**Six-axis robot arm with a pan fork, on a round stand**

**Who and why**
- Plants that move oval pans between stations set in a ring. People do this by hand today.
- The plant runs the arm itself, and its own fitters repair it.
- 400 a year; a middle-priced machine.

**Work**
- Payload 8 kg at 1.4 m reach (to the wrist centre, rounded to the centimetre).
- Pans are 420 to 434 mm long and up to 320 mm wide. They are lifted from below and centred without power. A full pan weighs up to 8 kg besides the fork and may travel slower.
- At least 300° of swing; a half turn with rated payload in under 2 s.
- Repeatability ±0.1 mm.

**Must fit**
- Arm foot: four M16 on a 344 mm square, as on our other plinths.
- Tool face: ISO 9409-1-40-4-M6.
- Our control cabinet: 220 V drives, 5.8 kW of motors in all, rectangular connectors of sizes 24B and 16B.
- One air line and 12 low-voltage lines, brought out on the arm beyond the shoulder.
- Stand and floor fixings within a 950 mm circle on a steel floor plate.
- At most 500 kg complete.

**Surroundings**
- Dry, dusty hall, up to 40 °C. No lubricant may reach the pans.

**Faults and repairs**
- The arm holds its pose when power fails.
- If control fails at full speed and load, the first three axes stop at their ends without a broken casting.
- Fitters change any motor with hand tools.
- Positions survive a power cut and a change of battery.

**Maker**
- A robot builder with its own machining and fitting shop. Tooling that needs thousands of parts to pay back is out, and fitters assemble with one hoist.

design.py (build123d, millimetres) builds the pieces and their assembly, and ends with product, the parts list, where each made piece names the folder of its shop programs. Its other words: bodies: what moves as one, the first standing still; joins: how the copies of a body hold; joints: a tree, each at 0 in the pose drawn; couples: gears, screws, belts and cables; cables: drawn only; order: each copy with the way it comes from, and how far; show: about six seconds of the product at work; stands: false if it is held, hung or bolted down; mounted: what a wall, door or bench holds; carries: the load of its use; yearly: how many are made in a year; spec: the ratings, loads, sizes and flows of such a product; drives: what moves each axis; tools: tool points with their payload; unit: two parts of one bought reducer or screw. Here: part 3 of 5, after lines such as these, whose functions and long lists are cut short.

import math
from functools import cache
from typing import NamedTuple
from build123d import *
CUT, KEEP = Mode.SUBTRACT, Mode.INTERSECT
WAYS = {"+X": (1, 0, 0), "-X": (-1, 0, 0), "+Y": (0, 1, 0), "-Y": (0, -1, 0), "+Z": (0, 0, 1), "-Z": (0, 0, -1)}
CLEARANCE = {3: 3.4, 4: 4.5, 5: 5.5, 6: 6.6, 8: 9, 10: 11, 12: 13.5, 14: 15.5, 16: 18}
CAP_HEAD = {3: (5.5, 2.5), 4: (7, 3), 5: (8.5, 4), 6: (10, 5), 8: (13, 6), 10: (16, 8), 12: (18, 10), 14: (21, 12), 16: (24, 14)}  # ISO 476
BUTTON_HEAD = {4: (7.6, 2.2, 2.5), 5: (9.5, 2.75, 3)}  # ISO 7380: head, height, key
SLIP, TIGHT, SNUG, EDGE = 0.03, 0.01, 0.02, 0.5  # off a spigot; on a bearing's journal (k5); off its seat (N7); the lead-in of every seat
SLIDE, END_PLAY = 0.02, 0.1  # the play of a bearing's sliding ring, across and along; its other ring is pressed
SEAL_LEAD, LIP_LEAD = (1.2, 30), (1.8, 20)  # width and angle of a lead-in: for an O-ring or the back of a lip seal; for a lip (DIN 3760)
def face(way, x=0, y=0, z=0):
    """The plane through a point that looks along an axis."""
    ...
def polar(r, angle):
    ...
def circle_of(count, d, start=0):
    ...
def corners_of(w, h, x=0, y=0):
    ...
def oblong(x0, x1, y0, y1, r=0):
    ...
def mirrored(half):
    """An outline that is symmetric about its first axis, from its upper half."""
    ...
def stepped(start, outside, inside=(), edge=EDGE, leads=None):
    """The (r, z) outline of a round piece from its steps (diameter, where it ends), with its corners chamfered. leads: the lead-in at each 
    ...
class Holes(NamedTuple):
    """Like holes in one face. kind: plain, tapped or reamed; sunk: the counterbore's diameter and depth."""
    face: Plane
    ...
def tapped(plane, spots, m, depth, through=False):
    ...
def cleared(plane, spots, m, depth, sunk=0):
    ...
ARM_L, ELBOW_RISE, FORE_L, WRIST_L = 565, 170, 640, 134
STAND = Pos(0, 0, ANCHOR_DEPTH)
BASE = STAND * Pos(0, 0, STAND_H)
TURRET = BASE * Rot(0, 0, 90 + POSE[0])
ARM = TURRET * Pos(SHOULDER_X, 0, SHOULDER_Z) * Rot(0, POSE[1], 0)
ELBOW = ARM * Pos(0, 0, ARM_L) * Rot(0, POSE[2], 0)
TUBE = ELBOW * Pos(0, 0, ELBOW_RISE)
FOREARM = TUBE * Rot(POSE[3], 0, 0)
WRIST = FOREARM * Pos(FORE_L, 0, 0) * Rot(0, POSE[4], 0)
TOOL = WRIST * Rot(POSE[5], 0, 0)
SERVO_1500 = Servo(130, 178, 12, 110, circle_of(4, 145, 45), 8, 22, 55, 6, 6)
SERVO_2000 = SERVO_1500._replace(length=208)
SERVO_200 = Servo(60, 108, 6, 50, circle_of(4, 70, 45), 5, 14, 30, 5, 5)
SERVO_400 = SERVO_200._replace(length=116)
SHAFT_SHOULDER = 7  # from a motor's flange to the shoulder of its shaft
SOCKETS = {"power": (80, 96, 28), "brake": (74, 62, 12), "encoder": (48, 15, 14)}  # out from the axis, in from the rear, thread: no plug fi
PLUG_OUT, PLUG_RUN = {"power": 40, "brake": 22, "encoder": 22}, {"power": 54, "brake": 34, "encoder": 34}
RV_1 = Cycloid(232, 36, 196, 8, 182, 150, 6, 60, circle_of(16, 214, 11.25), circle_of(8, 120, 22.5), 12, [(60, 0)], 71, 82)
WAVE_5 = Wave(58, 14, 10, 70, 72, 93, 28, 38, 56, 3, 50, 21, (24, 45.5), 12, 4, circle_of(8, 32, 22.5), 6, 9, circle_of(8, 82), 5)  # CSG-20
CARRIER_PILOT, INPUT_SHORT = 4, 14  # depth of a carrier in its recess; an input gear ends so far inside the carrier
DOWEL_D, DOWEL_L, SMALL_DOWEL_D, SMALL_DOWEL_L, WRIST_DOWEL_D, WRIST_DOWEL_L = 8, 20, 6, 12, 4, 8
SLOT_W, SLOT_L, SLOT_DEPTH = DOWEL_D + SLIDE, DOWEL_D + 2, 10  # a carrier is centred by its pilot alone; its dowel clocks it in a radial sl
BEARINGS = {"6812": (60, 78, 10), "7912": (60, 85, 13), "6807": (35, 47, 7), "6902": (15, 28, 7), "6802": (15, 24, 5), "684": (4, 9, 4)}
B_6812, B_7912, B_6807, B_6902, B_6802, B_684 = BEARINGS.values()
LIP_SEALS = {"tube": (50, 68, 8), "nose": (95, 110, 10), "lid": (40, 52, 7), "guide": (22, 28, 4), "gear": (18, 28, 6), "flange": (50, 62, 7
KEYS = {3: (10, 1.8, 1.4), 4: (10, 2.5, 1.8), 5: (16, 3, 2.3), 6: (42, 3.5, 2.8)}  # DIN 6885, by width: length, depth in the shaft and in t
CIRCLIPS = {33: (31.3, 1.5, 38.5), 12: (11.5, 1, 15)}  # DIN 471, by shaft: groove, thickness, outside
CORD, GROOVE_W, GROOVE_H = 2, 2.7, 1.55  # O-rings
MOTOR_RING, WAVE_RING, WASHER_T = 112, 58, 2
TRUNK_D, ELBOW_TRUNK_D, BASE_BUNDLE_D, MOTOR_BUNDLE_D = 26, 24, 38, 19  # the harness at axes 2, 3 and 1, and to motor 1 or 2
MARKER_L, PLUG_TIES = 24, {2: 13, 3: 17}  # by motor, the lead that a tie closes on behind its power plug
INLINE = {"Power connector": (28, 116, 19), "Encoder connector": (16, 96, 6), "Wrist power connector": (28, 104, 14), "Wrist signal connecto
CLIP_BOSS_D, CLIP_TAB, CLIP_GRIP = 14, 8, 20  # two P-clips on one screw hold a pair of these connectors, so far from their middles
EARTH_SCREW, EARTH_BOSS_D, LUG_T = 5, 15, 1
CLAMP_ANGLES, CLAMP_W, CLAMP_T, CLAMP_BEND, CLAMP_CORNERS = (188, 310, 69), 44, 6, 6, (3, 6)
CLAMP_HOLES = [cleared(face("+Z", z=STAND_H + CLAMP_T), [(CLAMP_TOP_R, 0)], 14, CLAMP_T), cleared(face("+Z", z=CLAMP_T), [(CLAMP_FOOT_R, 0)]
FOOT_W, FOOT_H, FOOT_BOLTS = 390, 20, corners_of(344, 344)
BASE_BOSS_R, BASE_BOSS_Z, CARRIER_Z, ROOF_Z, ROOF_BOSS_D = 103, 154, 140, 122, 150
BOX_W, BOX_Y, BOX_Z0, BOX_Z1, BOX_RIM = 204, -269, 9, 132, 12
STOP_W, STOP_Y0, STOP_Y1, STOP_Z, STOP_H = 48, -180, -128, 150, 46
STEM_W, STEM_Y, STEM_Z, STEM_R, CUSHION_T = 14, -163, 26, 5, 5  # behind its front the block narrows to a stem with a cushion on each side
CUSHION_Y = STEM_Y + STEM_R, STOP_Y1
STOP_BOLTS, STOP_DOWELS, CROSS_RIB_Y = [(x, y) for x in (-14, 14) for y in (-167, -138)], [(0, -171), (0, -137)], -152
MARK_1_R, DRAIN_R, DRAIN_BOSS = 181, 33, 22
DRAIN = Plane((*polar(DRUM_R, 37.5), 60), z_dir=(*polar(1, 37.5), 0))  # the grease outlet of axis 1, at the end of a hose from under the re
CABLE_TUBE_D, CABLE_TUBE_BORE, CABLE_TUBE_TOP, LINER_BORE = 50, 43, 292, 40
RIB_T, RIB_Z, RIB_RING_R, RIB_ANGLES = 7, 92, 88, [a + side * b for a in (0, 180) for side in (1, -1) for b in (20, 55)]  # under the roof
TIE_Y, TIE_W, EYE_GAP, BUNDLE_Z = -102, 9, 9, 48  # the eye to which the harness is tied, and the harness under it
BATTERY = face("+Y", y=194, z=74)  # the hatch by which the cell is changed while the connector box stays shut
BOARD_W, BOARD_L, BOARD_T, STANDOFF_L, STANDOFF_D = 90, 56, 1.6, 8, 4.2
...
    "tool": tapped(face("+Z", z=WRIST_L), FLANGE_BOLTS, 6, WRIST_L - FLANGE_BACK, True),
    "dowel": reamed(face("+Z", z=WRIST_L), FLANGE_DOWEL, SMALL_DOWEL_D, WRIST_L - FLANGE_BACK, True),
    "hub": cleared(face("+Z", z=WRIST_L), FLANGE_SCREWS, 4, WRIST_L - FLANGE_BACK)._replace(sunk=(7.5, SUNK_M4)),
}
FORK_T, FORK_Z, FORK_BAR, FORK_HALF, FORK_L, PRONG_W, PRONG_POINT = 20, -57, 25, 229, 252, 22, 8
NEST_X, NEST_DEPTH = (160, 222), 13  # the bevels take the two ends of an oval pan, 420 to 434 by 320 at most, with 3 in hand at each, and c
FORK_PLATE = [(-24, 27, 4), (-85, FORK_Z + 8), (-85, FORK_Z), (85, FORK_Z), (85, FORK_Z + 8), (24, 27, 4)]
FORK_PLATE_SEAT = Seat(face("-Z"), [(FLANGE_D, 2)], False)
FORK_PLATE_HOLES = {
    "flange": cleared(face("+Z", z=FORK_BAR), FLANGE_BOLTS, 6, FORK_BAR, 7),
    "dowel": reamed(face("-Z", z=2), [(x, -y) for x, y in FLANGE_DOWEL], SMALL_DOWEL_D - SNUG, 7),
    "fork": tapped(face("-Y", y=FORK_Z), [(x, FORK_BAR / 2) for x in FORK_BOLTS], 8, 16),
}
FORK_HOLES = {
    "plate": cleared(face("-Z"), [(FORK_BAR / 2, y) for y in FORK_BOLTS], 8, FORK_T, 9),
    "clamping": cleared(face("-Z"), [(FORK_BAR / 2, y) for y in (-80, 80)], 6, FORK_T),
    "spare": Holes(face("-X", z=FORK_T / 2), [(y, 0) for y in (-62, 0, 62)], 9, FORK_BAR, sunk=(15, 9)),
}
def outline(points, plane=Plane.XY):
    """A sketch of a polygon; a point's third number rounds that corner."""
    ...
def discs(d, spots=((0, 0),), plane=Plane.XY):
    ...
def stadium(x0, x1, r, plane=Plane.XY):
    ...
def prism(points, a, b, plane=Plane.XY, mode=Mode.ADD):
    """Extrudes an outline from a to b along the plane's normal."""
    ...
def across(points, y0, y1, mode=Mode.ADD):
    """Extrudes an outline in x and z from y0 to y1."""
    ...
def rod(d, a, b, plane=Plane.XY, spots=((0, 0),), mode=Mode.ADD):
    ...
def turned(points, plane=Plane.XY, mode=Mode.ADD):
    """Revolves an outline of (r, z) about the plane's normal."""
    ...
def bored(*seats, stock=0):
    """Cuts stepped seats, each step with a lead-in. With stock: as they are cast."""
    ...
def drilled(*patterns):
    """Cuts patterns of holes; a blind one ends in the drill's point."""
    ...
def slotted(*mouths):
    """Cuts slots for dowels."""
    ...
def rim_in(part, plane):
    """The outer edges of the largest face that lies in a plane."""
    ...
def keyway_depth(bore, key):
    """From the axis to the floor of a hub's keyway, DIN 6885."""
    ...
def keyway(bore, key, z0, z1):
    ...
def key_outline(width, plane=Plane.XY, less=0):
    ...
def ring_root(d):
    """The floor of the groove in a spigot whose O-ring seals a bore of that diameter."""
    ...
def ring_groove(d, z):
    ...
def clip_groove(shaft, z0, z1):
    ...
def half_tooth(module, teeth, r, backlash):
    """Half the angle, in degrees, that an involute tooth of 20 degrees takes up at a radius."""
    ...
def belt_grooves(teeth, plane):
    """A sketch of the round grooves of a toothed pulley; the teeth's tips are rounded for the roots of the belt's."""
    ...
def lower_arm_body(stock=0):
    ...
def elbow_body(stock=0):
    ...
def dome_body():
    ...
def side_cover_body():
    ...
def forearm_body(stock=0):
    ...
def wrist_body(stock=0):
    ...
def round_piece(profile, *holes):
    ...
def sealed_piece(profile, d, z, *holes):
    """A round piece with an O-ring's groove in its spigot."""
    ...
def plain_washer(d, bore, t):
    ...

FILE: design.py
def make_lower_arm():
    with BuildPart() as arm:
        add(lower_arm_body())
        for plane in (HATCH, *(ARM_SEATS[name].face for name in HUBS)):
            chamfer(rim_in(arm, plane), EDGE)
        slotted(*ARM_SLOTS.values())
        drilled(*ARM_HOLES.values())
    return arm.part


def make_stop_pad():
    with BuildPart() as pad:
        prism(oblong(-PAD_W / 2, PAD_W / 2, PAD_Z0, PAD_Z1, 3), 0, PAD_T)
        rod(5, 0, PAD_T, spots=[MARK_2], mode=CUT)
    return pad.part


def make_hub_cover():
    with BuildPart() as cover:
        rod(HUB_COVER_D, 0, COVER_T)
        drilled(cleared(face("+Z", z=COVER_T), HUB_BOLTS, 4, COVER_T))
    return cover.part


def make_arm_cover():
    with BuildPart() as cover:
        prism(ARM_COVER_OUTLINE, 0, COVER_T)
        chamfer(cover.edges().group_by(Axis.Z)[-1], EDGE)
        rod(GROMMET_HOLE, 0, COVER_T, spots=[(0, GROMMET_Y), (0, -GROMMET_Y)], mode=CUT)
        rod(SOCKET_HOLE, 0, COVER_T, spots=[ARM_SOCKET], mode=CUT)
        rod(AIR_HOLE, 0, COVER_T, spots=[ARM_AIR], mode=CUT)
        drilled(ARM_COVER_HOLES)
    return cover.part


def make_elbow_housing():
    with BuildPart() as elbow:
        add(elbow_body())
        bored(PASSAGE)
        drilled(*ELBOW_HOLES.values())
    return elbow.part


DOME = face("-X", TUBE_BACK - GASKET_GAP)
DOME_ENTRY_HOLE = Holes(Plane(DOME.location.inverse() * DOME_ENTRY.location), [(0, 0)], DOME_ENTRY_D, 16)


def make_rear_cover():
    with BuildPart() as cover:
        add(dome_body())
        drilled(DOME_HOLES, DOME_ENTRY_HOLE)
        entry = DOME_ENTRY_HOLE.face  # the hole is open to the rim, so that the cover comes off the harness
        prism(oblong(0, entry.origin.Z + 1, -DOME_ENTRY_D / 2, DOME_ENTRY_D / 2), -DOME_ENTRY_HOLE.depth, 2, entry, CUT)
    return cover.part


def gasket(cover, holes):
    """The rim of a cover, cut from rubber sheet."""
    with BuildPart() as sheet:
        extrude(cover.faces().sort_by(Axis.Z)[0], GASKET_T, dir=WAYS["+Z"])
        drilled(holes._replace(depth=GASKET_T))
    return sheet.part


def make_rear_gasket():
    return gasket(dome_body(), DOME_HOLES)


def make_nose():
    return round_piece(NOSE, *NOSE_HOLES.values())


def make_roll_shaft():
    with BuildPart() as shaft:
        turned(SHAFT_4)
        turned(oblong(LOCK_RELIEF[2] / 2, 31, *LOCK_RELIEF[:2]), mode=CUT)
        drilled(*SHAFT_4_HOLES.values())
    return shaft.part


def make_roll_spacer():
    return round_piece(stepped(ROLL_SPACER_X[0], *([(d, ROLL_SPACER_X[1])] for d in ROLL_SPACER_D), 0.3))


def make_reducer_lid():
    return sealed_piece(LID, LID_D, LID_RING_X, *LID_HOLES.values())


def make_input_shaft():
    with BuildPart() as shaft:
        turned(INPUT_4)
        clip_groove(GENERATOR_BORE, *CLIP_GROOVE_4)
        for flat in SHAFT_FLATS.values():  # for the pulley's set screws
            prism(oblong(-9, 9, -4, 4), 0, 2, flat, CUT)
        extrude(key_outline(5, PULLEY_KEY), 5, mode=CUT)
    return shaft.part


def make_guide_tube():
    return round_piece(GUIDE_TUBE)


def make_bearing_keeper():
    with BuildPart() as keeper:
        rod(53, 0, COVER_T)
        prism(oblong(-7, 7, -37, 37, 6), 0, COVER_T)
        rod(43, 0, COVER_T, mode=CUT)
        drilled(cleared(face("+Z", z=COVER_T), KEEPER_BOLTS, 4, COVER_T))
    return keeper.part


PLATE_HOLES = tapped(face("-Z"), SERVO_200.bolts, SERVO_200.screw, PLATE_T, True)


def make_motor_plate():
    with BuildPart() as plate:
        prism(mirrored([(29.7, 29.7, 5), (14, 32, 2), (10, 45, 4), (-10, 45, 4), (-14, 32, 2), (-29.7, 29.7, 5)]), 0, PLATE_T)
        rod(SERVO_200.spigot + 0.3, 0, PLATE_T, mode=CUT)
        with BuildSketch():  # the slots that tension the belt
            with Locations(*PLATE_BOLTS):
                SlotCenterToCenter(2 * TENSION, CLEARANCE[5])
        extrude(amount=PLATE_T, mode=CUT)
        drilled(PLATE_HOLES)
    return plate.part


def keyed_pulley(profile, length, bore, key):
    with BuildPart() as pulley:
        turned(profile)
        extrude(belt_grooves(SMALL_TEETH, Plane.XY.offset(length)), PULLEY_HUB + PULLEY_FLANGE - PULLEY_L, mode=CUT)
        keyway(bore, key, 0, length)
    return pulley.part


def make_small_pulley():
    return keyed_pulley(SMALL_PULLEY, PULLEY_L, SERVO_200.shaft, SERVO_200.key)


def make_short_pulley():
    return keyed_pulley(SHORT_PULLEY, SHORT_PULLEY_L, WAVE_5.bore, WAVE_5.key)


def make_large_pulley():
    with BuildPart() as pulley:
        turned(LARGE_PULLEY)
        extrude(belt_grooves(LARGE_TEETH, Plane.XY.offset(LARGE_PULLEY_L)), PULLEY_HUB + PULLEY_FLANGE - PULLEY_L, mode=CUT)
        keyway(B_6807[0], 5, 0, LARGE_PULLEY_L)
        drilled(*LARGE_PULLEY_HOLES)
    return pulley.part


def make_pulley_flange():
    return plain_washer(44, CLEARANCE[SERVO_200.end_screw], PULLEY_WASHER_T)


def make_forearm():
    with BuildPart() as forearm:
        add(forearm_body())
        drilled(*FOREARM_HOLES.values())
    return forearm.part


def make_side_cover():
    with BuildPart() as cover:
        add(side_cover_body())
        drilled(SIDE_HOLES)
    return cover.part


def make_side_gasket():
    return gasket(side_cover_body(), SIDE_HOLES)


def make_wrist_body():
    with BuildPart() as wrist:
        add(wrist_body())
        drilled(*WRIST_HOLES.values())
    return wrist.part


def make_tilt_hub():
    return round_piece(TILT_HUB, TILT_HUB_HOLES)


def make_tilt_lid():
    with BuildPart() as lid:
        turned(TILT_LID)
        prism(oblong(-WAVE_5.flange_d, WAVE_5.flange_d, -TILT_LID_W / 2, TILT_LID_W / 2), REAR_5, SHAFT_END, mode=KEEP)
        drilled(TILT_LID_HOLES)
    return lid.part


def keyed_shaft(profile, keys, end_hole):
    with BuildPart() as shaft:
        turned(profile)
        for width, floor in keys:
            extrude(key_outline(width, floor), width, mode=CUT)
        drilled(end_hole)
    return shaft.part


def make_tilt_shaft():
    with BuildPart() as shaft:
        add(keyed_shaft(TILT_SHAFT, TILT_KEYS, SHAFT_END_HOLE))
        clip_groove(WAVE_5.bore, *CLIP_GROOVE_5)
    return shaft.part


def make_wrist_sleeve():
    return sealed_piece(SLEEVE, SLEEVE_D, SLEEVE_RING_Z, SLEEVE_HOLES)


def make_bearing_cartridge():
    return sealed_piece(CARTRIDGE, CARTRIDGE_D, CARTRIDGE_RING_Z)

def make_bearing_spacer():
    return round_piece(SPACER)


def make_gear_shaft():
    return keyed_shaft(GEAR_SHAFT, GEAR_KEYS, SHAFT_END_HOLE)


def make_wrist_spindle():
    return keyed_shaft(SPINDLE, SPINDLE_KEYS, SPINDLE_HOLE)


CAP_OUTLINE = oblong(-WRIST_W, WRIST_W, -WRIST_R, WRIST_R, 5)


def make_wrist_cap():
    with BuildPart() as cap:
        rod(2 * CAP_R, WRIST_FRONT, CAP_FRONT)
        prism(oblong(-WRIST_W, WRIST_W, -WRIST_W, WRIST_W), WRIST_FRONT, CAP_FRONT, mode=KEEP)
        prism(CAP_OUTLINE, WRIST_FRONT, WRIST_FRONT + CAP_FLANGE)
        turned(oblong(CAP_RIM_R, CAP_R + 1, CAP_FRONT - CAP_RIM, CAP_FRONT), mode=CUT)
        bored(CAP_SEAT)
        drilled(*CAP_HOLES.values())
    return cap.part


def make_output_hub():
    return round_piece(OUTPUT_HUB, *OUTPUT_HUB_HOLES.values())


def make_tool_flange():
    return round_piece(TOOL_FLANGE, *FLANGE_HOLES.values(), FLANGE_MARK)


def make_fork_plate():
    with BuildPart() as plate:
        prism(FORK_PLATE, 0, FORK_BAR)
        bored(FORK_PLATE_SEAT)
        drilled(*FORK_PLATE_HOLES.values())
    return plate.part


FORK = mirrored([(0, FORK_HALF - 62, 8), (44, FORK_HALF, 8), (FORK_L, FORK_HALF), (FORK_L, FORK_HALF - PRONG_W), (56, FORK_HALF - PRONG_W, 10), (FORK_BAR, FORK_HALF - 66, 10)])


def make_fork():
    with BuildPart() as fork:
        prism(FORK, 0, FORK_T)
        chamfer(fork.edges().filter_by(Plane.XY), EDGE)
        for z, inward in ((0, 1), (FORK_T, -1)):  # the points of the prongs
            across([(FORK_L - PRONG_POINT, z), (FORK_L, z), (FORK_L, z + inward * PRONG_POINT)], -FORK_HALF, FORK_HALF, CUT)
        with BuildSketch(Plane.XY.offset(FORK_T)):
            with Locations(*[(sum(NEST_X) / 2, side * (FORK_HALF - PRONG_W - 1)) for side in (1, -1)]):
                SlotCenterToCenter(NEST_X[1] - NEST_X[0], 2 * NEST_DEPTH + 2)
        extrude(amount=-NEST_DEPTH - 0.5, taper=45, mode=CUT)
        drilled(*FORK_HOLES.values())
        chamfer([e for e in fork.edges(Select.LAST).filter_by(GeomType.CIRCLE) if round(e.arc_center.X, 3) in (0, FORK_BAR) or round(e.arc_center.Z, 3) in (0, FORK_T)], EDGE)
    return fork.part


# ---------------------------------------------------------------- bought parts


def hexagon(across_flats):
    return circle_of(6, across_flats / math.cos(math.radians(30)))


def shank(m, length):
    tip = min(0.12 * m, 0.6)
    return [(0, -length), (m / 2 - tip, -length), (m / 2, tip - length), (m / 2, 0)]


@cache
def make_screw(name):
    standard, size = name.split()
    m, length = map(int, size[1:].split("x"))
    with BuildPart() as screw:
        if standard == "ISO4762":
            (d, key), top = CAP_HEAD[m], m
            turned([*shank(m, length), (d / 2, 0), (d / 2, 0.9 * m), (d / 2 - 0.1 * m, m), (0, m)])
        elif standard == "ISO7380":
            d, top, key = BUTTON_HEAD[m]
            turned([*shank(m, length), (d / 2, 0), (d / 2, 0.15 * top), (0.45 * d, 0.4 * top), (0.4 * m, top), (0, top)])
        else:
            top, key = 0, m / 2
            turned([*shank(m, length), (0, 0)])
        prism(hexagon(key), top - (0.55 * top or 0.39 * length), top, mode=CUT)
    return screw.part


def make_dowel(d, length):
    return round_piece(stepped(0, [(d, length)], edge=0.6))


def make_o_ring(bore):
    with BuildPart() as ring:
        Torus((bore + CORD) / 2, CORD / 2)
    return ring.part


def make_bearing_ring(name, outer):
    """The balls are drawn as one band on the inner ring, which runs in the outer ring's groove."""
    bore, d, width = BEARINGS[name]
    land, band, play = bore + 0.32 * (d - bore), bore + 0.7 * (d - bore), 0.1 * outer
    race = [(land + play, 0.25 * width - play / 2), (band + play, 0.75 * width + play / 2), (land + play, width)]
    return round_piece(stepped(0, [(d, width)], race, 0.3) if outer else stepped(0, race, [(bore, width)], 0.3))


def make_lip_seal(name):
    """Its lip and open side, at z = 0, face the grease."""
    shaft, d, width = LIP_SEALS[name]
    r, rim, k = shaft / 2, d / 2 + 0.05, min(1, (d - shaft) / 12)
    back = width - 2 * k
    return round_piece([(rim, 0.4), (rim, width), (r + 0.6 * k, width), (r + k, 3 * k), (r - 0.2, 1.5 * k), (r + k, 0.5 * k), (r + 2.6 * k, 0.5 * k), (r + 2.6 * k, back), (rim - 1.8 * k, back), (rim - 1.8 * k, 0), (rim - 0.4, 0)])


def key_bar(servo, plane):
    """The parallel key of a shaft whose shoulder is the plane's origin, DIN 6885."""
    length = servo.reach - SHAFT_SHOULDER
    prism(oblong(0, keyway_depth(servo.shaft, servo.key) - 0.3, -servo.key / 2 + 0.01, servo.key / 2 - 0.01), 3, length - 3, plane)


def shaft_end(servo, way="-Z"):
    return tapped(face(way, z=servo.reach * WAYS[way][2]), [(0, 0)], servo.end_screw, 3 * servo.end_screw)


def make_large_servo(servo):
    """The case of a 130 mm servo with brake and encoder; its shaft points to -z."""
    half, length = servo.frame / 2, servo.length
    square_end, fins, bell = length - 84, (length - 66, length - 44), length - 28
    with BuildPart() as case:
        prism(oblong(-half, half, -half, half, 15), 0, servo.flange)
        turned(stepped(-6, [(servo.spigot - SLIP, 0)]))
        quarter = [(63, 24), (61, 26), (61, 29), (63, 31), (63, 41, 2), (42, 42, 9), (41, 63, 2), (31, 63), (29, 61), (26, 61), (24, 63)]
        prism([(p[0] * c - p[1] * s, p[0] * s + p[1] * c, *p[2:]) for c, s in ((1, 0), (0, 1), (-1, 0), (0, -1)) for p in quarter], servo.flange, square_end)
        turned([(0, square_end), (58, square_end), (58, fins[0]), (54, fins[0]), (54, fins[1]), (44, fins[1] + 2), (42, bell, 3), (37, bell), (36, length, 4), (0, length)])
        prism([polar(r, 7.5 * k + a) for k in range(48) for r, a in ((53, -2.4), (59, -1.4), (59, 1.4), (53, 2.4))], fins[0], fins[1] - 1)
        rod(9, square_end, square_end + 6, spots=[(57, 34), (-34, 57), (-57, -34), (34, -57)])
        rod(10, fins[1], bell - 4, spots=circle_of(4, 86, 45))
        for out, back, thread in SOCKETS.values():
            pad, plane = thread / 2 + 5, face("+X", z=length - back)
            prism(oblong(-pad, pad, -pad, pad, 3), 30, out, plane)
            rod(thread, out, out + 9, plane)
            rod(3.5, out, out + 1, plane, corners_of(2 * pad - 5, 2 * pad - 5))
        prism(oblong(-20, 20, 24, 56), 60, 63.5, face("+X"))  # rating plate
        turned([(0, -6), (12.6, -6), (12.6, 16), (35, 16), (35, fins[0]), (10.1, fins[0]), (10.1, bell), (0, bell)], mode=CUT)
        drilled(cleared(face("+Z", z=servo.flange), servo.bolts, servo.screw, servo.flange))
    return case.part


SMALL_SOCKETS, SMALL_SOCKET_AT = {"power": 19.5, "encoder": 7}, (-14, 24.6)  # in from the rear; across and up
SMALL_PLUGS, SMALL_PLUG_L = {"power": ("Small power plug", 13), "encoder": ("Small plug", 5.4)}, 14  # the noses differ in width, so that neither fits the other's socket


def plug_nose(use, tight=0):
    """The section of a small plug in its socket; one round corner keys it."""
    keyed, *others = corners_of(8 + 2 * tight, SMALL_PLUGS[use][1] + 2 * tight)
    return [(*keyed, 2), *others]


def small_socket(servo, use):
    return face("-X", *SMALL_SOCKET_AT, servo.length - SMALL_SOCKETS[use])


def make_small_servo(servo):
    half, cap = servo.frame / 2, servo.length - 31
    with BuildPart() as case:
        prism(oblong(-half, half, -half, half, 4), 0, servo.flange)
        turned(stepped(-3, [(servo.spigot - SLIP, 0)]))
        prism(mirrored([(half, 19), (19.5, 19.5, 4), (19, half), (-19, half), (-19.5, 19.5, 4), (-half, 19)]), servo.flange, cap)
        turned([(0, cap), (23, cap), (23, servo.length, 3), (0, servo.length)])
        prism(oblong(SMALL_SOCKET_AT[0], 10, 15, half + 0.5, 1), cap + 3, servo.length - 3)
        for use in SMALL_SOCKETS:
            prism(plug_nose(use), -6.5, 0, small_socket(servo, use), CUT)
        turned([(0, -3), (8.6, -3), (8.6, 9), (16, 9), (16, cap - 3), (5.1, cap - 3), (5.1, cap + 15), (0, cap + 15)], mode=CUT)
        drilled(cleared(face("+Z", z=servo.flange), servo.bolts, servo.screw, servo.flange))
    return case.part


def make_small_plug(use):
    half = SMALL_PLUGS[use][1] / 2 + 1.1
    with BuildPart() as plug:
        prism(plug_nose(use, 0.02), -6, 0)
        prism(oblong(-5.5, 5.5, -half, half, 2.5), 0, SMALL_PLUG_L)
        rod(CABLE_D[use], SMALL_PLUG_L - 4, SMALL_PLUG_L, mode=CUT)
    return plug.part


def make_rotor(servo):
    if servo.frame > 100:
        steps = [(25, 16.2), (69, servo.length - 66.2), (20, servo.length - 30)]
    else:
        steps = [(17, 9.2), (31, servo.length - 34.2), (10, servo.length - 18)]
    with BuildPart() as rotor:
        turned(stepped(-servo.reach, [(servo.shaft - 0.02, -SHAFT_SHOULDER), *steps], edge=0.3))
        key_bar(servo, face("-Z", z=-SHAFT_SHOULDER))
        drilled(shaft_end(servo))
    return rotor.part


def make_power_plug():
    """An elbow plug, MS3108 size 18; its cable leaves along +x."""
    out, run, bend = PLUG_OUT["power"], PLUG_RUN["power"], 14
    with BuildPart() as plug:
        turned(stepped(0, [(34, 14), (30, 18), (26, out - bend)], [(28, 9), (0, out - bend)]))
        revolve(discs(26, plane=Plane.XY.offset(out - bend)), Axis((bend, 0, out - bend), WAYS["+Y"]), 90)
        turned(stepped(bend, [(26, 28), (32, 42), (27, run)], [(0, 44), (17, run)]), face("+X", z=out))
        prism(oblong(-7, 7, -18, 18, 3), run - 9, run - 1, face("+X", z=out))
        rod(17, 44, run, face("+X", z=out), mode=CUT)
    return plug.part


def make_signal_plug(socket):
    out, run = PLUG_OUT[socket], PLUG_RUN[socket]
    with BuildPart() as plug:
        turned(stepped(0, [(19, 4), (17.5, 6), (19, 12), (15, 15)], [(SOCKETS[socket][2], 9), (0, 15)]))
        across([(-8.5, 14), (9, 14), (9, out + 8), (-8.5, out + 8, 5)], -8.5, 8.5)
        rod(14, 9, run - 12, face("+X", z=out))
        prism(hexagon(18), run - 13, run, face("+X", z=out))
        rod(7, run - 8, run, face("+X", z=out), mode=CUT)
    return plug.part


def carrier_holes(rv):
    return tapped(face("+Z", z=rv.reach), rv.carrier_bolts, rv.screw, 22)


def make_cycloid_case(rv):
    end, middle = rv.reach - 6, -rv.pilot_t / 2
    with BuildPart() as case:
        turned(stepped(-rv.pilot_t, [(rv.pilot_d - SLIP, 0), (rv.flange_d, rv.flange_t), (rv.body_d, end)], [(rv.carrier_d + 0.2, 4), (rv.carrier_d + 12.2, 30), (rv.carrier_d + 0.2, end)]))
        ring_groove(rv.pilot_d, middle)
        drilled(cleared(face("+Z", z=rv.flange_t), rv.case_bolts, 8, rv.flange_t))
    return case.part


def make_cycloid_carrier(rv):
    ring = (rv.ring + CORD) / 2
    with BuildPart() as carrier:
        turned(stepped(-rv.back, [(rv.carrier_d - SLIP, 4.1), (rv.carrier_d + 12, 29.9), (rv.carrier_d - SLIP, rv.reach)], [(GEAR_HUB_D + 0.2, 16.1)] * (rv is RV_1) + [(rv.bore, rv.reach)]))
        turned(oblong(ring - GROOVE_W / 2, ring + GROOVE_W / 2, rv.reach - GROOVE_H, rv.reach), mode=CUT)
        drilled(carrier_holes(rv), Holes(face("+Z", z=rv.reach), rv.dowel, DOWEL_D, DOWEL_L - 9))
    return carrier.part


SLEEVE_1_HOLES = tapped(face("-Z", z=CASE_1_Z - GEAR_Z), GEAR_BOLTS, 6, 15)


def make_input_sleeve():
    top = CASE_1_Z - GEAR_Z
    return round_piece(stepped(top - 3.5, [(GEAR_PILOT_D - SLIP, top), (GEAR_HUB_D, 16)], [(GEAR_BORE + 2, 16)]), SLEEVE_1_HOLES)


def make_input_gear(rv, motor_face):
    """The input gear of a cycloidal reducer, bored and keyed for a motor whose flange lies so far behind the case's seat."""
    start, tip, end = SHAFT_SHOULDER - motor_face, SERVO_1500.reach - motor_face, rv.reach - INPUT_SHORT
    with BuildPart() as gear:
        turned(stepped(start, [(rv.bore - 1, end)], [(SERVO_1500.shaft, tip + 1), (CLEARANCE[6], tip + 10), (12, end)]))
        keyway(SERVO_1500.shaft, SERVO_1500.key, start, tip)
    return gear.part


def make_circular_spline():
    return round_piece(stepped(SPLINE_X[0], [(SPLINE_D - SLIP, SPLINE_X[1])], [(CUP_D + 0.2, SPLINE_X[1])]), cleared(face("+Z", z=SPLINE_X[1]), SPLINE_BOLTS, 5, SPLINE_X[1] - SPLINE_X[0]))


def make_flexspline():
    profile = stepped(SPLINE_X[0], [(CUP_D, SHAFT_4_END), (32 - SLIP, SHAFT_4_END + 3)], [(CUP_D - 2, SHAFT_4_END - 6), (GUIDE_D + 2, SHAFT_4_END + 3)], 0.3)
    return round_piece(profile, cleared(face("+Z", z=SHAFT_4_END), CUP_BOLTS, 6, 6))


def make_wave_generator():
    return round_piece(stepped(GENERATOR_X[0], [(41, SPLINE_X[0]), (CUP_D - 2.2, GENERATOR_X[1])], [(GENERATOR_BORE, GENERATOR_X[1])], 0.3))


def make_circlip(shaft):
    groove, t, d = CIRCLIPS[shaft]
    with BuildPart() as clip:
        rod(d, 0, t, spots=[((groove - d) / 10, 0)])
        rod(groove, 0, t, mode=CUT)
        prism(oblong(0, d, -shaft / 12, shaft / 12), 0, t, mode=CUT)
    return clip.part


def make_seal_track():
    d = LIP_SEALS["lid"][0]
    return round_piece(stepped(TRACK_X[0], [(d, TRACK_X[1])], [(B_6807[0], TRACK_X[1])], 0.3, {(d, x): (0.7, LIP_LEAD[1]) for x in TRACK_X}))


def make_locknut():
    with BuildPart() as nut:  # KM12, M60 x 2
        turned(stepped(-LOCKNUT_T, [(80, -3), (67, 0)], [(B_7912[0], 0)]))
        rod(7, -LOCKNUT_T, 0, spots=circle_of(4, 81), mode=CUT)
    return nut.part


def output_holes(wave):
    return tapped(face("-Z"), wave.output_bolts, wave.output_screw, wave.output_depth)


def make_wave_case(wave):
    end, ring, room = wave.rear + wave.spigot_t, (WAVE_RING + CORD) / 2, wave.output_d + 0.1
    with BuildPart() as case:
        turned(stepped(2, [(wave.body_d, wave.front - 5), (wave.pilot_d - SLIDE, wave.front), (wave.flange_d, wave.rear), (wave.spigot_d - SLIDE, end)], [(room, 6), (room + 6, 13), (room, wave.front - 5), (wave.cup_d + 0.2, end)], 0.3))
        turned(oblong(ring - GROOVE_W / 2, ring + GROOVE_W / 2, wave.rear - GROOVE_H, wave.rear), mode=CUT)
        drilled(cleared(face("+Z", z=wave.rear), wave.case_bolts, wave.case_screw, wave.rear - wave.front))
    return case.part


def make_wave_output(wave):
    """The output flange with the flexspline's cup; the crossed rollers are drawn as one band."""
    return round_piece(stepped(0, [(wave.output_d, 6.1), (wave.output_d + 6, 12.9), (wave.cup_d, wave.rear)], [(wave.centre_d, 5), (wave.hole_d, 15), (wave.cup_d - 1.2, wave.rear)], 0.2), output_holes(wave))


def make_wave_input(wave):
    with BuildPart() as generator:
        turned(stepped(wave.hub[0], [(wave.hub_d, wave.rear - 7.5), (wave.cup_d - 1.4, wave.rear - 0.5), (wave.hub_d, wave.hub[1])], [(wave.bore, wave.hub[1])], 0.3))
        keyway(wave.bore, wave.key, *wave.hub)
    return generator.part


MITRE_HOLE = tapped(face("+X", 12, 0, MITRE_SCREW_Z), [(0, 0)], 4, 6, True)  # its screw bears on the key


def make_mitre_gear():
    """A straight mitre gear; the apex of its pitch cone is the origin."""
    cone, root2 = MITRE_MODULE * MITRE_TEETH / math.sqrt(2), math.sqrt(2)
    inner = 1 - MITRE_FACE / cone

    def on_back_cone(height, side, k):
        r, turn = cone + height, math.radians(half_tooth(MITRE_MODULE, MITRE_TEETH * root2, cone + height, 0.12)) * root2
        return Vector(r / root2, side * r / root2 * turn, (cone - height) / root2) * k

    heights = [MITRE_MODULE * h for h in (-1.5, -0.6, 0, 0.5, 1)]
    ends = [Wire.make_polygon([on_back_cone(h, 1, k) for h in heights] + [on_back_cone(h, -1, k) for h in heights[::-1]]) for k in (inner, 1)]
    root = ((cone - 1.25 * MITRE_MODULE) / root2, (cone + 1.25 * MITRE_MODULE) / root2)
    front = (root[0] * inner, root[1] * inner)
    with BuildPart() as gear:
        turned([(MITRE_BORE / 2, front[1] + 1), (front[0] - 1, front[1] + 1), front, root, (12, root[1] + root[0] - 12), (12, MITRE_BACK), (MITRE_BORE / 2, MITRE_BACK)])
        with PolarLocations(0, MITRE_TEETH):
            add(Solid.make_loft(ends, ruled=True))
        keyway(MITRE_BORE, 3, 0, MITRE_BACK)
        drilled(MITRE_HOLE)
    return gear.part


def make_key(width):
    with BuildPart() as key:
        extrude(key_outline(width, less=0.02), width)
    return key.part


def make_belt(teeth, distance):
    """A toothed belt from a small pulley at the origin to one at +x; teeth are drawn on the free spans only."""
    r0, r1 = pulley_d(SMALL_TEETH) / 2, pulley_d(teeth) / 2
    lean = math.degrees(math.asin((r1 - r0) / distance))
    with BuildPart() as belt:
        for grow, mode in ((BELT_BACK, Mode.ADD), (0, CUT)):
            with BuildSketch():
                with BuildLine():
                    small = CenterArc((0, 0), r0 + grow, 90 + lean, 180 - 2 * lean)
                    large = CenterArc((distance, 0), r1 + grow, -90 - lean, 180 + 2 * lean)
                    Line(small @ 1, large @ 0)
                    Line(large @ 1, small @ 0)
                make_face()
            extrude(amount=BELT_W, mode=mode)
        start, way = Vector(polar(r0 - 0.4, 90 + lean)), Vector(polar(1, lean))
        spots = [start + way * s for s in range(15, int(distance * math.cos(math.radians(lean))) - 17, BELT_PITCH)]
        rod(3, 0, BELT_W, spots=[(p.X, side * p.Y) for p in spots for side in (1, -1)])
    return belt.part


def make_buffer(d, height, m, stud):
    with BuildPart() as buffer:
        turned([*shank(m, stud), (d / 2, 0), (d / 2, height, 2), (0, height)])
    return buffer.part


def make_connector_housing(length):
    """A bulkhead housing with its insert; z = 0 is the panel's face."""
    half = CONNECTOR_W / 2
    with BuildPart() as housing:
        prism(oblong(-length / 2 - 10, length / 2 + 10, -half, half, 4), 0, CONNECTOR_FLANGE)
        prism(oblong(-length / 2, length / 2, -half, half, 4), CONNECTOR_FLANGE, 26)
        prism(oblong(-length / 2 + 6, length / 2 - 6, -17, 17, 3), -14, 0)
        for side in (1, -1):  # the two latches
            for end in (1, -1):
                across([(end * 8, 12, 4), (end * 26, 9, 4), (end * (length / 2 + 7), 24, 3), (end * (length / 2 + 7), 33, 3), (end * 20, 36, 4), (end * 8, 22, 4)], side * (half + 0.1), side * (half + 2))
            rod(9, half - 1, half + 4, face("+Y" if side > 0 else "-Y", z=17), [(18, 0), (-18, 0)])
        for end in (1, -1):
            prism(oblong(end * (length / 2 + 8.7), end * (length / 2 + 11.5), -half - 2, half + 2, 1), 24, 40)
            for side in (1, -1):
                prism(oblong(end * (length / 2 + 4), end * (length / 2 + 10), side * (half + 0.1), side * (half + 2)), 25, 32)
        drilled(cleared(face("+Z", z=CONNECTOR_FLANGE), corners_of(length + 10, 32), 4, CONNECTOR_FLANGE))
    return housing.part


def make_connector_hood(length):
    half = CONNECTOR_W / 2
    with BuildPart() as hood:
        loft([outline(oblong(less - length / 2, length / 2 - less, less / 3 - half, half - less / 3, 4), Plane.XY.offset(z)) for z, less in ((26, 0), (40, 0), (CONNECTOR_OUT - 4, 7))], ruled=True)
        for side in (1, -1):  # the fields for a label
            across(oblong(-24, 24, 46, 64, 2), side * (half - 2.5), side * half, CUT)
        rod(32, CONNECTOR_OUT - 4, CONNECTOR_OUT)
        rod(25, CONNECTOR_OUT - 12, CONNECTOR_OUT, mode=CUT)
    return hood.part


def make_hose(bend, angle, tail):
    """A corrugated conduit in the smooth cuff of its gland; it leaves along +z and bends toward -y."""
    gland, arc = 16, bend * math.radians(angle)

    def ring(s, d):
        turn = min(s, arc) / bend
        way = Vector(0, -math.sin(turn), math.cos(turn))
        middle = Vector(0, bend * (math.cos(turn) - 1), gland + bend * math.sin(turn)) + way * max(s - arc, 0)
        return Wire.make_circle(d / 2, Plane(middle, x_dir=WAYS["+X"], z_dir=way))

    with BuildPart() as hose:
        turned(stepped(-10, [(25, 0), (33, 7), (31, gland + 1)]))
        add(Solid.make_loft([ring(2.5 * k, HOSE_D + 1 if k < 8 else HOSE_D - 2.5 * (k % 2)) for k in range(int((arc + tail) / 2.5))], ruled=True))
    return hose.part


def make_user_socket():
    with BuildPart() as socket:
        turned(stepped(-16, [(24, 0), (35, 3), (30, 6), (37, 17)]))
        prism(oblong(-4, 4, -27, 21, 2), 8, 13)  # the hinge and tab of its cap
    return socket.part


def make_air_fitting():
    with BuildPart() as fitting:
        prism(hexagon(15), 0, 6)
        turned(stepped(-16, [(12, 15), (9, 17), (12, 19)]))  # ends in its release collar
        rod(6, -16, 19, mode=CUT)
    return fitting.part


def make_grease_nipple(m, across_flats):
    with BuildPart() as nipple:
        turned([*shank(m, 6), (m / 2, 5), (2.6, 8), (3.3, 10.5, 1), (2, 13), (0, 13)])
        prism(hexagon(across_flats), 0, 5)
    return nipple.part


def make_panel_nut(m, across_flats):
    with BuildPart() as nut:
        prism(hexagon(across_flats), 0, 5)
        rod(m, 0, 5, mode=CUT)
    return nut.part


def make_marker(cable):
    return round_piece(oblong(cable / 2, cable / 2 + 1.5, -MARKER_L / 2, MARKER_L / 2))


def make_plug_tie(cable):
    with BuildPart() as tie:
        turned(oblong(cable / 2, cable / 2 + 1, 0, 3))
        prism(oblong(cable / 2 + 0.5, cable / 2 + 4.5, -2.5, 2.5, 0.5), -0.5, 3.5)
    return tie.part


def make_cable_clamp():
    """A rubber plug that grips the wrist's cables where they leave the roll shaft."""
    with BuildPart() as clamp:
        turned(stepped(0, [(CABLE_GRIP_D + 0.4, CABLE_GRIP_L)], edge=1))
        for (_, use), spot in WRIST_CABLES.items():
            rod(CABLE_D[use], 0, CABLE_GRIP_L, spots=[spot], mode=CUT)
    return clamp.part


def make_edge_grommet():
    """A split grommet that slides into the rear cover's notch; its flat foot, toward +x, presses on the gasket."""
    foot = DOME_ENTRY_HOLE.face.origin.Z + ENTRY_SQUEEZE
    with BuildPart() as grommet:
        for more, start, end in ((ENTRY_LIP, -ENTRY_WALL - ENTRY_LIP, -ENTRY_WALL), (ENTRY_SQUEEZE, -ENTRY_WALL, 0), (ENTRY_LIP, 0, ENTRY_LIP)):
            r = DOME_ENTRY_D / 2 + more
            extrude(stadium(-r, foot + 2 * r, r, Plane.XY.offset(start)), end - start)
        split(bisect_by=face("-X", foot))
        rod(CABLE_D["branch"], -ENTRY_WALL - ENTRY_LIP, ENTRY_LIP, mode=CUT)
    return grommet.part


def make_grommet(hole, wall):
    """A split grommet whose collar a tie draws onto the harness."""
    return round_piece(stepped(-2, [(hole + 6, 0), (hole, wall), (hole + 6, wall + 2), (TRUNK_D + 5, wall + 7)], [(TRUNK_D, wall + 7)]))


def make_passage_liner():
    return round_piece(stepped(0, [(PASSAGE_D + 0.4, LINER_L)], [(ELBOW_TRUNK_D, LINER_L)], 1))


def make_tube_bush():
    bore = GUIDE_D - 2 * GUIDE_WALL
    return round_piece([(bore / 2 + 0.15, 0), (bore / 2 + 0.15, 7), (bore / 2 - 0.6, 8), (bore / 2 - 1.7, 8), (bore / 2 - 1.7, -3, 1.5), (GUIDE_D / 2, -3, 1), (GUIDE_D / 2, 0)])


def make_tube_liner():
    """Two of these, with rounded mouths, keep the harness off the steel of the cable tube."""
    r, length = CABLE_TUBE_BORE / 2 + 0.05, (CABLE_TUBE_TOP - ROOF_Z) / 2 - 1
    return round_piece([(r, 0), (r, length - 2), (r - 0.6, length), (LINER_BORE / 2, length), (LINER_BORE / 2, -5, 3.5), (r + 3, -5, 1), (r + 3, 0)])


def make_drain_fitting():
    with BuildPart() as fitting:
        turned([*shank(8, 6), (5.7, 0), (5.7, 18), (0, 18)])
        prism(hexagon(12), 0, 6)
        rod(5.5, -6, 6, mode=CUT)
        rod(8, 6, 18, mode=CUT)
    return fitting.part


def make_inline_connector(d, length, entry):
    """A plug, screwed into its coupler, with a cable clamp at each end; the leads are drawn through it."""
    half = length / 2
    return round_piece(stepped(-half, [(d - 2, 12 - half), (d, -10), (d + 2, 10), (d, half - 12), (d - 2, half)], [(entry, half)]))


def make_clip_post():
    return plain_washer(CLIP_POST_D, CLEARANCE[6], CLIP_POST_L)


def make_p_clip(d, reach, screw):
    """z = 0 is the face that it is screwed to, and what it holds runs along y."""
    r = d / 2 + CLIP_T
    with BuildPart() as clip:
        rod(2 * r, -7.5, 7.5, Plane.XZ, [(reach, r)])
        prism(oblong(-screw - 2, reach - 1, -7.5, 7.5), 0, CLIP_T)
        rod(d, -7.5, 7.5, Plane.XZ, [(reach, r)], CUT)
        drilled(cleared(face("+Z", z=CLIP_T), [(0, 0)], screw, CLIP_T))
    return clip.part


def make_cable_tie(bundle):
    """Round a bundle that runs along y, and through the cast eye over it."""
    eye = bundle / 2 + EYE_GAP
    with BuildPart() as tie:
        for grow, mode in ((1.5, Mode.ADD), (0, CUT)):
            with BuildSketch(Plane.XZ):
                with BuildLine():
                    CenterArc((0, 0), bundle / 2 + grow, 0, 360)
                    Line((-RIB_T / 2 - 1 - grow, eye + grow), (RIB_T / 2 + 1 + grow, eye + grow))
                make_hull()
            extrude(amount=TIE_W / 2, both=True, mode=mode)
        across(oblong(bundle / 2 + 0.5, bundle / 2 + 7, -5, 5, 1), -TIE_W / 2 - 2, TIE_W / 2 + 2)
    return tie.part


def make_earth_lug():
    """A ring terminal; its wire leaves along -y."""
    with BuildPart() as lug:
        rod(10, 0, LUG_T)
        prism(oblong(-2.5, 2.5, -10, 0), 0, LUG_T)
        rod(5, 8, 17, face("-Y", z=2.6))
        rod(5.3, 0, LUG_T, mode=CUT)
    return lug.part


def make_standoff():
    return plain_washer(STANDOFF_D, 3, STANDOFF_L)


def make_washer():
    return plain_washer(20, 10.5, WASHER_T)


def make_plate_washer():
    return plain_washer(10, 5.3, PLATE_WASHER_T)


def make_end_washer():
    return plain_washer(12, 4.3, END_WASHER_T)


def make_vent_ring():
    return plain_washer(8, 4.2, VENT_RING_T)


def make_warning_sign():
    with BuildPart() as sign:
        prism(oblong(-24, 24, -12, 12, 2), 0, 0.5)
    return sign.part


# ---------------------------------------------------------------- where each copy sits, and the order of assembly

places, bodies, joins = {}, {"base": []}, []


def at(frame, plane):
    return frame * plane.location


def point(frame, *p):
    return [round(v, 3) for v in (frame * Pos(*p)).position]

def way(frame, *d):
    return [round(v, 6) for v in ((frame * Pos(*d)).position - frame.position).normalized()]


def copy(piece, body, place):
    places.setdefault(piece, []).append(place)
    bodies.setdefault(body, []).append(name := f"{piece}-{len(places[piece])}")
    return name


def put(piece, body, place, travel=0, side=(0, 0, 1), join=None):
    """One step: a copy comes to its place from a side of its own frame."""
    name = copy(piece, body, place)
    if join:
        joins.append([name, *join])
    return {"put": [name], "from": way(place, *side), "travel": travel} if travel else {"put": [name]}


def put_unit(parts, place, travel=0, side=(0, 0, 1)):
    """One step for the parts of a bought unit: (piece, body), and a frame if it has its own."""
    names = [copy(piece, body, own[0] if own else place) for piece, body, *own in parts]
    return {"put": names, "from": way(place, *side), "travel": travel} if travel else {"put": names}


def put_screws(size, body, frame, holes, grip, kind="Screw", travel=0):
    """One step: a screw in each of the tapped holes, through what is grip thick."""
    seat = at(frame, holes.face.offset(grip))
    return {"put": [copy(f"{kind} {size}", body, seat * Pos(*p)) for p in holes.spots], "from": way(seat, 0, 0, 1), "travel": travel or int(size.split("x")[1]) + 2}


def put_bearing(size, place, shaft, housing, travel, side, **pressed):
    """A bearing's rings go to the bodies of its shaft and of its housing. inner, outer: the copy that this ring is pressed to; a ring without one slides."""
    step = put_unit([(f"Bearing {size} inner ring", shaft), (f"Bearing {size} outer ring", housing)], place, travel, side)
    joins.extend([step["put"][ring == "outer"], seat, "press"] for ring, seat in pressed.items())
    return step


def put_seal(name, body, place, travel, side, housing):
    shaft, d, _ = LIP_SEALS[name]
    return put(f"Lip seal {shaft}x{d}", body, place, travel, side, (housing, "press"))


def put_ring(d, body, place):
    """An O-ring, stretched into the groove of a spigot."""
    return put(f"O-ring {ring_root(d):g}", body, place) | {"in_place": "opened"}


def group(name, frame, side, travel, *steps):
    return [{"group": name, "steps": list(steps)}, {"put": ["@" + name], "from": way(frame, *side), "travel": travel}]


UP, DOWN, FLIP = (0, 0, 1), (0, 0, -1), Rot(180, 0, 0)
SHAFT = FLIP * Pos(0, 0, SHAFT_SHOULDER)  # from a motor to the hub on its shaft
PANEL = at(BASE, face("-Y", y=BOX_Y))
PANEL_FACE = PANEL * Pos(0, 0, PANEL_T)
MOTOR_1 = TURRET * Pos(MOTOR_1_X, 0, MOTOR_1_Z) * Rot(0, 0, 180)
MOTOR_2 = at(TURRET, SHOULDER_NEAR.offset(MOTOR_2_Y)) * Rot(0, 0, 180)
MOTOR_3 = at(ELBOW, face("+Y", y=MOTOR_3_Y)) * Rot(0, 0, 90)
ROTOR_1 = MOTOR_1 * Rot(0, 0, 180 / PINION_TEETH)
CASE_1, CARRIER_1 = at(TURRET, face("-Z", z=CASE_1_Z)), at(BASE, face("-Z", z=CASE_1_Z))
CASE_2, CARRIER_2 = at(TURRET, SHOULDER_FAR.offset(-CASE_2_Y)), at(ARM, face("-Y", y=CASE_2_Y))
CASE_3, CARRIER_3 = at(ELBOW, face("-Y", y=CASE_3_Y)), at(ARM, face("-Y", 0, CASE_3_Y, ARM_L))
NOSE_AT, ROLL_AT, TILT_AT, TURN_AT = at(TUBE, FORE_AXIS), at(FOREARM, FORE_AXIS), at(WRIST, face("+Y")), at(WRIST, FORE_AXIS)
TOOL_AT, MITRE_AT, WAVE_5_AT = at(TOOL, FORE_AXIS), TILT_AT * Rot(0, 0, 180 / MITRE_TEETH), at(FOREARM, WRIST_RIGHT)
CASE_5, OUTPUT_5_AT, CASE_6, OUTPUT_6_AT = WAVE_5_AT * Pos(0, 0, OUT_5), at(WRIST, face("-Y", y=-OUT_5)), at(WRIST, face("-X", OUT_6)), at(TOOL, face("-X", OUT_6))
PLATES = {4: at(TUBE, face("-X", MOTOR_4_X, MOTOR_4_Y)), 5: at(FOREARM, face("-Y", MOTOR_5_X, -FORE_W)), 6: at(FOREARM, face("+Y", MOTOR_6_X, FORE_W))}
SMALL_MOTORS = {4: PLATES[4] * FLIP * Rot(0, 0, 90), 5: PLATES[5] * FLIP, 6: PLATES[6] * FLIP}
ARM_COVER = at(ARM, HATCH)
FORK_PLATE_AT = TOOL_AT * Pos(0, 0, WRIST_L - 2)
BATTERY_COVER = at(BASE, BATTERY)
STANDOFFS_AT = BATTERY_COVER * Pos(0, 0, COVER_T) * FLIP
BOARD_AT = STANDOFFS_AT * Pos(0, 0, STANDOFF_L)
CLIP_AT = at(TURRET, CLIP_SEAT.offset(CLIP_POST_L)) * Rot(0, 0, 90 + CLIP_SLOPE)
BASE_EARTH_AT, ARM_EARTH_AT = at(BASE, BASE_HOLES["earth"].face) * Rot(0, 0, 90), at(ARM, ARM_EARTH)


PLUG_TURNS = {1: {"power": 0, "brake": -12, "encoder": -40}, 2: {"power": 180, "brake": 205, "encoder": 210}, 3: {"power": 0, "brake": 0, "encoder": 0}}


def plug_at(motor, socket):
    """Where a plug sits on motor 1, 2 or 3: z along the socket, x toward its cable."""
    frame, servo = {1: (MOTOR_1, SERVO_1500), 2: (MOTOR_2, SERVO_2000), 3: (MOTOR_3, SERVO_1500)}[motor]
    out, back, _ = SOCKETS[socket]
    return at(frame, face("+X", out, 0, servo.length - back)) * Rot(0, 0, PLUG_TURNS[motor][socket])


def small_plug_at(motor, use):
    return at(SMALL_MOTORS[motor], small_socket(SERVO_400 if motor == 4 else SERVO_200, use))


def fit_earth(body, boss, link, holes):
    return [put("Earth lug", body, boss, 10), put_screws("M5x10", body, link, holes, LUG_T, "Button screw")]


def fit_plugs(motor, body):
    return [put(f"{socket.title()} plug", body, plug_at(motor, socket), 12) for socket in reversed(SOCKETS)]


def fit_large_motor(n, size, body, frame, rotor, link, holes, *on_shaft):
    steps = group(f"motor {n}", frame, UP, 75, put_unit([(f"Servo {size} case", body), (f"Servo {size} rotor", f"rotor {n}", rotor)], frame),
                  put(f"O-ring {MOTOR_RING}", body, frame * Pos(0, 0, -GROOVE_H / 2), 70, DOWN), *on_shaft)
    return [*steps, put_screws("M8x25", body, link, holes, SERVO_1500.flange)]


def fit_reducer(n, rv, case, carrier, inner, *more):
    """A cycloidal reducer with its O-rings and dowel; case, carrier and inner are (body, frame)."""
    return group(f"reducer {n}", case[1], UP, 80,
                 put_unit([(f"Reducer {n} case", *case), (f"Reducer {n} carrier", *carrier), (f"Reducer {n} input", *inner)], case[1]),
                 put_ring(rv.pilot_d, case[0], case[1] * Pos(0, 0, -rv.pilot_t / 2)),
                 put(f"O-ring {rv.ring}", carrier[0], carrier[1] * Pos(0, 0, rv.reach - GROOVE_H + CORD / 2 - 0.2), 10),
                 put("Dowel 8x20", carrier[0], carrier[1] * Pos(*rv.dowel[0], rv.reach + 9 - DOWEL_L), 15, join=(f"Reducer {n} carrier-1", "press")), *more)


def fit_hub(name, n):
    z, r, near, far, carrier, seat, rv = HUBS[name]
    frame = CARRIER_2 if n == 2 else CARRIER_3
    washers = [copy("Washer", "arm", frame * Pos(*p, rv.reach + carrier - seat)) for p in rv.carrier_bolts]
    return [{"put": washers, "from": way(frame, *UP), "travel": 20}, put_screws("M10x35" if n == 2 else "M10x30", "arm", frame, carrier_holes(rv), carrier - seat + WASHER_T),
            put_screws("M8x8", "arm", ARM, ARM_HOLES[name + " grease"], 0, "Grease plug"),
            put("Hub cover", "arm", at(ARM, ARM_HOLES[name + " cover"].face), 50), put_screws("M4x8", "arm", ARM, ARM_HOLES[name + " cover"], COVER_T, "Button screw")]


def put_key(body, frame, width, floor):
    return put(f"Key {width}x{KEYS[width][0]}", body, at(frame, floor), width + 1)


def fit_gear_shaft(holder, shaft, body, frame, holder_frame, bearings, d, ring_z):
    """A mitre gear on its shaft, in a seal and two bearings in a holder that is part of the wrist."""
    inner, outer = (put_bearing("6902", holder_frame * Pos(0, 0, z), body, "wrist", 60, UP, inner=shaft + "-1") for z in bearings)
    return [put(holder, "wrist", holder_frame), put_ring(d, "wrist", holder_frame * Pos(0, 0, ring_z)),
            *group(body, frame, DOWN, 70, put(shaft, body, frame), inner), put("Bearing spacer", body, frame * Pos(0, 0, bearings[1] - SPACER_L), 60), outer,
            put_seal("gear", "wrist", holder_frame * Pos(0, 0, HOLDER_START), 25, DOWN, holder + "-1"),
            put_key(body, frame, *MITRE_KEY), put("Mitre gear", body, frame, 20, DOWN),
            put_screws("M4x5", body, frame, MITRE_HOLE, MITRE_KEY[1].origin.X + 3 + 5 - MITRE_HOLE.face.origin.X, "Set screw")]


def fit_wave(n, wave, case, output, side):
    """A strain-wave unit with its O-ring, but without its wave generator, which goes on its shaft; case and output are (body, frame)."""
    return group(f"reducer {n}", case[1], side, 45, put_unit([(f"Reducer {n} case", *case), (f"Reducer {n} output", *output)], case[1]),
                 put(f"O-ring {WAVE_RING}", case[0], case[1] * Pos(0, 0, wave.rear - GROOVE_H / 2), 10))


def fit_pulley_flange(body, hub, length=PULLEY_L):
    end = tapped(face("+Z", z=length), [(0, 0)], 5, 0)
    return [put("Pulley flange", body, hub * Pos(0, 0, length), 10), put_screws("M5x10", body, hub, end, PULLEY_WASHER_T, "Button screw")]


def fit_small_motor(n, size, body, link, holes):
    motor = SMALL_MOTORS[n]
    plugs = [put(SMALL_PLUGS[use][0], body, small_plug_at(n, use), 8, join=(f"Servo {size} case-{1 + (n == 6)}", "press")) for use in SMALL_SOCKETS]  # each is latched in its socket
    washers = [copy("Plate washer", body, PLATES[n] * Pos(*p, PLATE_T)) for p in PLATE_BOLTS]
    return [*group(f"motor {n}", PLATES[n], UP, 130, put_unit([(f"Servo {size} case", body), (f"Servo {size} rotor", f"rotor {n}")], motor), put("Motor plate", body, PLATES[n], 35),
                   put_screws("M5x12", body, PLATES[n], PLATE_HOLES, SERVO_200.flange), put("Small pulley", f"rotor {n}", motor * SHAFT, 30), *plugs),
            {"put": washers, "from": way(PLATES[n], *UP), "travel": 10}, put_screws("M5x16", body, link, holes, PLATE_T + PLATE_WASHER_T)]


def fit_belt(n, length, body, turn=0):
    return put(f"Belt {length}", body, PLATES[n] * Pos(0, 0, SHAFT_SHOULDER + PULLEY_HUB + PULLEY_FLANGE + 1) * Rot(0, 0, turn), 15)


def fit_cover(name, gasket_name, body, link, holes, flange, travel, *fitted):
    seat = at(link, holes.face)
    cover = put(name, body, seat * Pos(0, 0, GASKET_GAP), 0 if fitted else travel)
    return [put(gasket_name, body, seat * Pos(0, 0, (GASKET_GAP - GASKET_T) / 2), travel), *(group(name.lower(), seat, UP, travel, cover, *fitted) if fitted else [cover]),
            put_screws("M4x16", body, link, holes, flange + GASKET_GAP, "Cover screw", travel)]


def fit_connector(name, size, turn):
    x, z, _ = CONNECTORS[name]
    seat = PANEL_FACE * Pos(x, z)
    holes = PANEL_HOLES["connectors"]
    return [put_unit([(f"Housing {size}", "base"), (f"Hood {size}", "base")], seat, 20),
            put_screws("M4x10", "base", PANEL, holes._replace(spots=[p for p in holes.spots if abs(p[1] - z) < 17]), CONNECTOR_FLANGE),
            put(f"Hose {size}", "base", seat * Pos(0, 0, CONNECTOR_OUT) * Rot(0, 0, turn), 14)]


def fit_outlets(body, sheet, thickness, socket, air):
    return [put(piece, body, sheet * Pos(*spot) * side, 20) for spot, pair in ((socket, ("User socket", "Socket nut")), (air, ("Air fitting", "Fitting nut"))) for piece, side in zip(pair, (Pos(0, 0, thickness), FLIP))]


connectors = {}


def fit_connectors(body, link, holes, turn, way_out, *pairs):
    """On each screw two P-clips, wing to wing, with a connector (name, whose leads it joins) in each. way_out: the moves, in the holes' plane, by which a clip at x, y comes out."""
    steps, floor = [], at(link, holes.face)
    for spot, pair in zip(holes.spots, pairs):
        for k, (name, leads) in enumerate(pair):
            d, seat = INLINE[name][0], Pos(*spot, k * CLIP_T) * Rot(0, 0, turn + 180 * k)
            eye = seat * Pos(d / 2 + CLIP_TAB, 0, d / 2 + CLIP_T)
            clip = copy(f"Connector clip {d}", body, floor * seat)
            place = floor * eye * Rot(0, 0, 180 * k) * face("+Y", y=CLIP_GRIP).location
            connectors[leads] = INLINE[name][1], body, place
            steps += [{"put": [clip], "path": [point(Rot(*floor.orientation), *move) for move in way_out(eye.position.X, eye.position.Y)]}, put(name, body, place, join=(clip, "clamp")) | {"in_place": "threaded"}]
    return [*steps[::2], *steps[1::2], put_screws("M4x10", body, link, holes, 2 * CLIP_T, travel=70)]


def fit_stand():
    steps = [put("Stand plate", "base", STAND)]
    for clamp in (STAND * Rot(0, 0, angle) for angle in CLAMP_ANGLES):
        steps += [put("Clamp", "base", clamp, 80), put_screws("M14x25", "base", clamp, CLAMP_HOLES[0], 0), put_screws("M14x20", "base", clamp, CLAMP_HOLES[1], 0, "Floor screw")]
    return steps


# Cap screws are of class 12.9. All screws but the two earth screws go in with medium threadlocker, the grease plugs with thread sealant.
# The screws over a gasket are tightened to 1 N m, which squeezes it by a fifth. Liquid gasket goes under the heads of the screws of the reducer lid,
# on the output faces of reducers 5 and 6, under the tilt hub and the wrist cap, and on the roll shaft's flange and under its screws' heads. The floor screws go into a steel floor plate
order = [
    *fit_stand(),
    *group("body", BASE, UP, 60,
           put("Base", "base", BASE),
           put("Cable tube", "base", BASE, 30, join=("Base-1", "press")),
           *group("stop", BASE, UP, 20, put("Stop block", "base", STOP_AT := BASE * Pos(0, 0, STOP_Z)),
                  *(put("Dowel 8x20", "base", STOP_AT * Pos(*p, 0.5 - SLOT_DEPTH), 15, DOWN, ("Stop block-1", "press")) for p in STOP_DOWELS),
                  *(put("Stop cushion", "base", at(STOP_AT, face(side, WAYS[side][0] * STEM_W / 2, sum(CUSHION_Y) / 2, (STEM_Z + STOP_H) / 2)), 25, join=("Stop block-1", "glue")) for side in ("+X", "-X"))),
           put_screws("M10x45", "base", STOP_AT, STOP_HOLES["screws"], STOP_Z - ROOF_Z),
           put("Drain fitting", "base", DRAIN_IN := at(BASE, BASE_HOLES["drain"].face) * Pos(*BASE_HOLES["drain"].spots[0]), 10),
           put("Drain fitting", "base", DRAIN_OUT := at(BASE, DRAIN.offset(-DRAIN_BOSS)) * FLIP, 10), put_screws("M8x8", "base", BASE, BASE_HOLES["outlet"], -0.5, "Grease plug"),
           *fit_earth("base", BASE_EARTH_AT, BASE, BASE_HOLES["earth"]),
           *group("turret", BASE, UP, 170,
                  put("Turret", "turret", TURRET),
                  put("Stop pin", "turret", TURRET * Pos(STOP_PIN_R, 0), 45, DOWN), put_screws("M6x12", "turret", TURRET, TURRET_HOLES["pin screw"], 12 - TURRET_HOLES["pin screw"].depth, "Set screw", 16),
                  put_seal("tube", "turret", TURRET * Pos(0, 0, TUBE_SEAL_Z), 100, DOWN, "Turret-1"),
                  *fit_reducer(1, RV_1, ("turret", CASE_1), ("base", CARRIER_1), ("centre gear", CASE_1),
                               put("Centre gear", "centre gear", TURRET, 15), put_screws("M6x30", "centre gear", CASE_1, SLEEVE_1_HOLES, GEAR_FACE[1] - GEAR_Z - 7),
                               put_bearing("6812", TURRET * Pos(0, 0, GEAR_JOURNAL_Z), "centre gear", "turret", 15, UP, inner="Centre gear-1")),
                  put_screws("M8x50", "turret", TURRET, TURRET_HOLES["case 1"], RV_1.flange_t)),
           put_screws("M12x35", "base", CARRIER_1, carrier_holes(RV_1), CARRIER_Z - ROOF_Z),
           *(put("Tube liner", "base", at(BASE, face(inward, z=z)), 90, DOWN, ("Cable tube-1", "press")) for inward, z in (("+Z", ROOF_Z), ("-Z", CABLE_TUBE_TOP)))),
    *({"put": [copy("Screw M16x45", "base", BASE * Pos(x, y, FOOT_H - BASE_HOLES["foot"].sunk[1]))], "path": [[0, 0, 50], [2 * x, 2 * y, 0]]} for x, y in FOOT_BOLTS),
    *fit_connectors("turret", TURRET, TURRET_HOLES["connectors"], -90, lambda x, y: [(0, 0, 40), (-60, -y, 0), (0, 0, 200)],
                    [("Power connector", (1, "power")), ("Encoder connector", (1, "encoder"))], [("Encoder connector", (2, "encoder")), ("Power connector", (2, "power"))]),
    *fit_large_motor(1, "1.5 kW", "turret", MOTOR_1, ROTOR_1, TURRET, TURRET_HOLES["motor 1"],
                     put("Pinion", "rotor 1", ROTOR_1 * SHAFT, 55), put("Pinion washer", "rotor 1", ROTOR_1 * SHAFT * Pos(0, 0, PINION_L), 10),
                     put_screws("M6x20", "rotor 1", ROTOR_1, shaft_end(SERVO_1500), SHAFT_SHOULDER + PINION_L + PINION_WASHER_T - SERVO_1500.reach)),
    put_screws("M8x8", "turret", TURRET, TURRET_HOLES["grease 1"], 0, "Grease plug"),
    put_screws("M8x8", "turret", TURRET, TURRET_HOLES["grease vent"], 0, "Grease plug"),
    put_screws("M10x10", "turret", TURRET, TURRET_HOLES["grease 2"], 0, "Grease plug"),
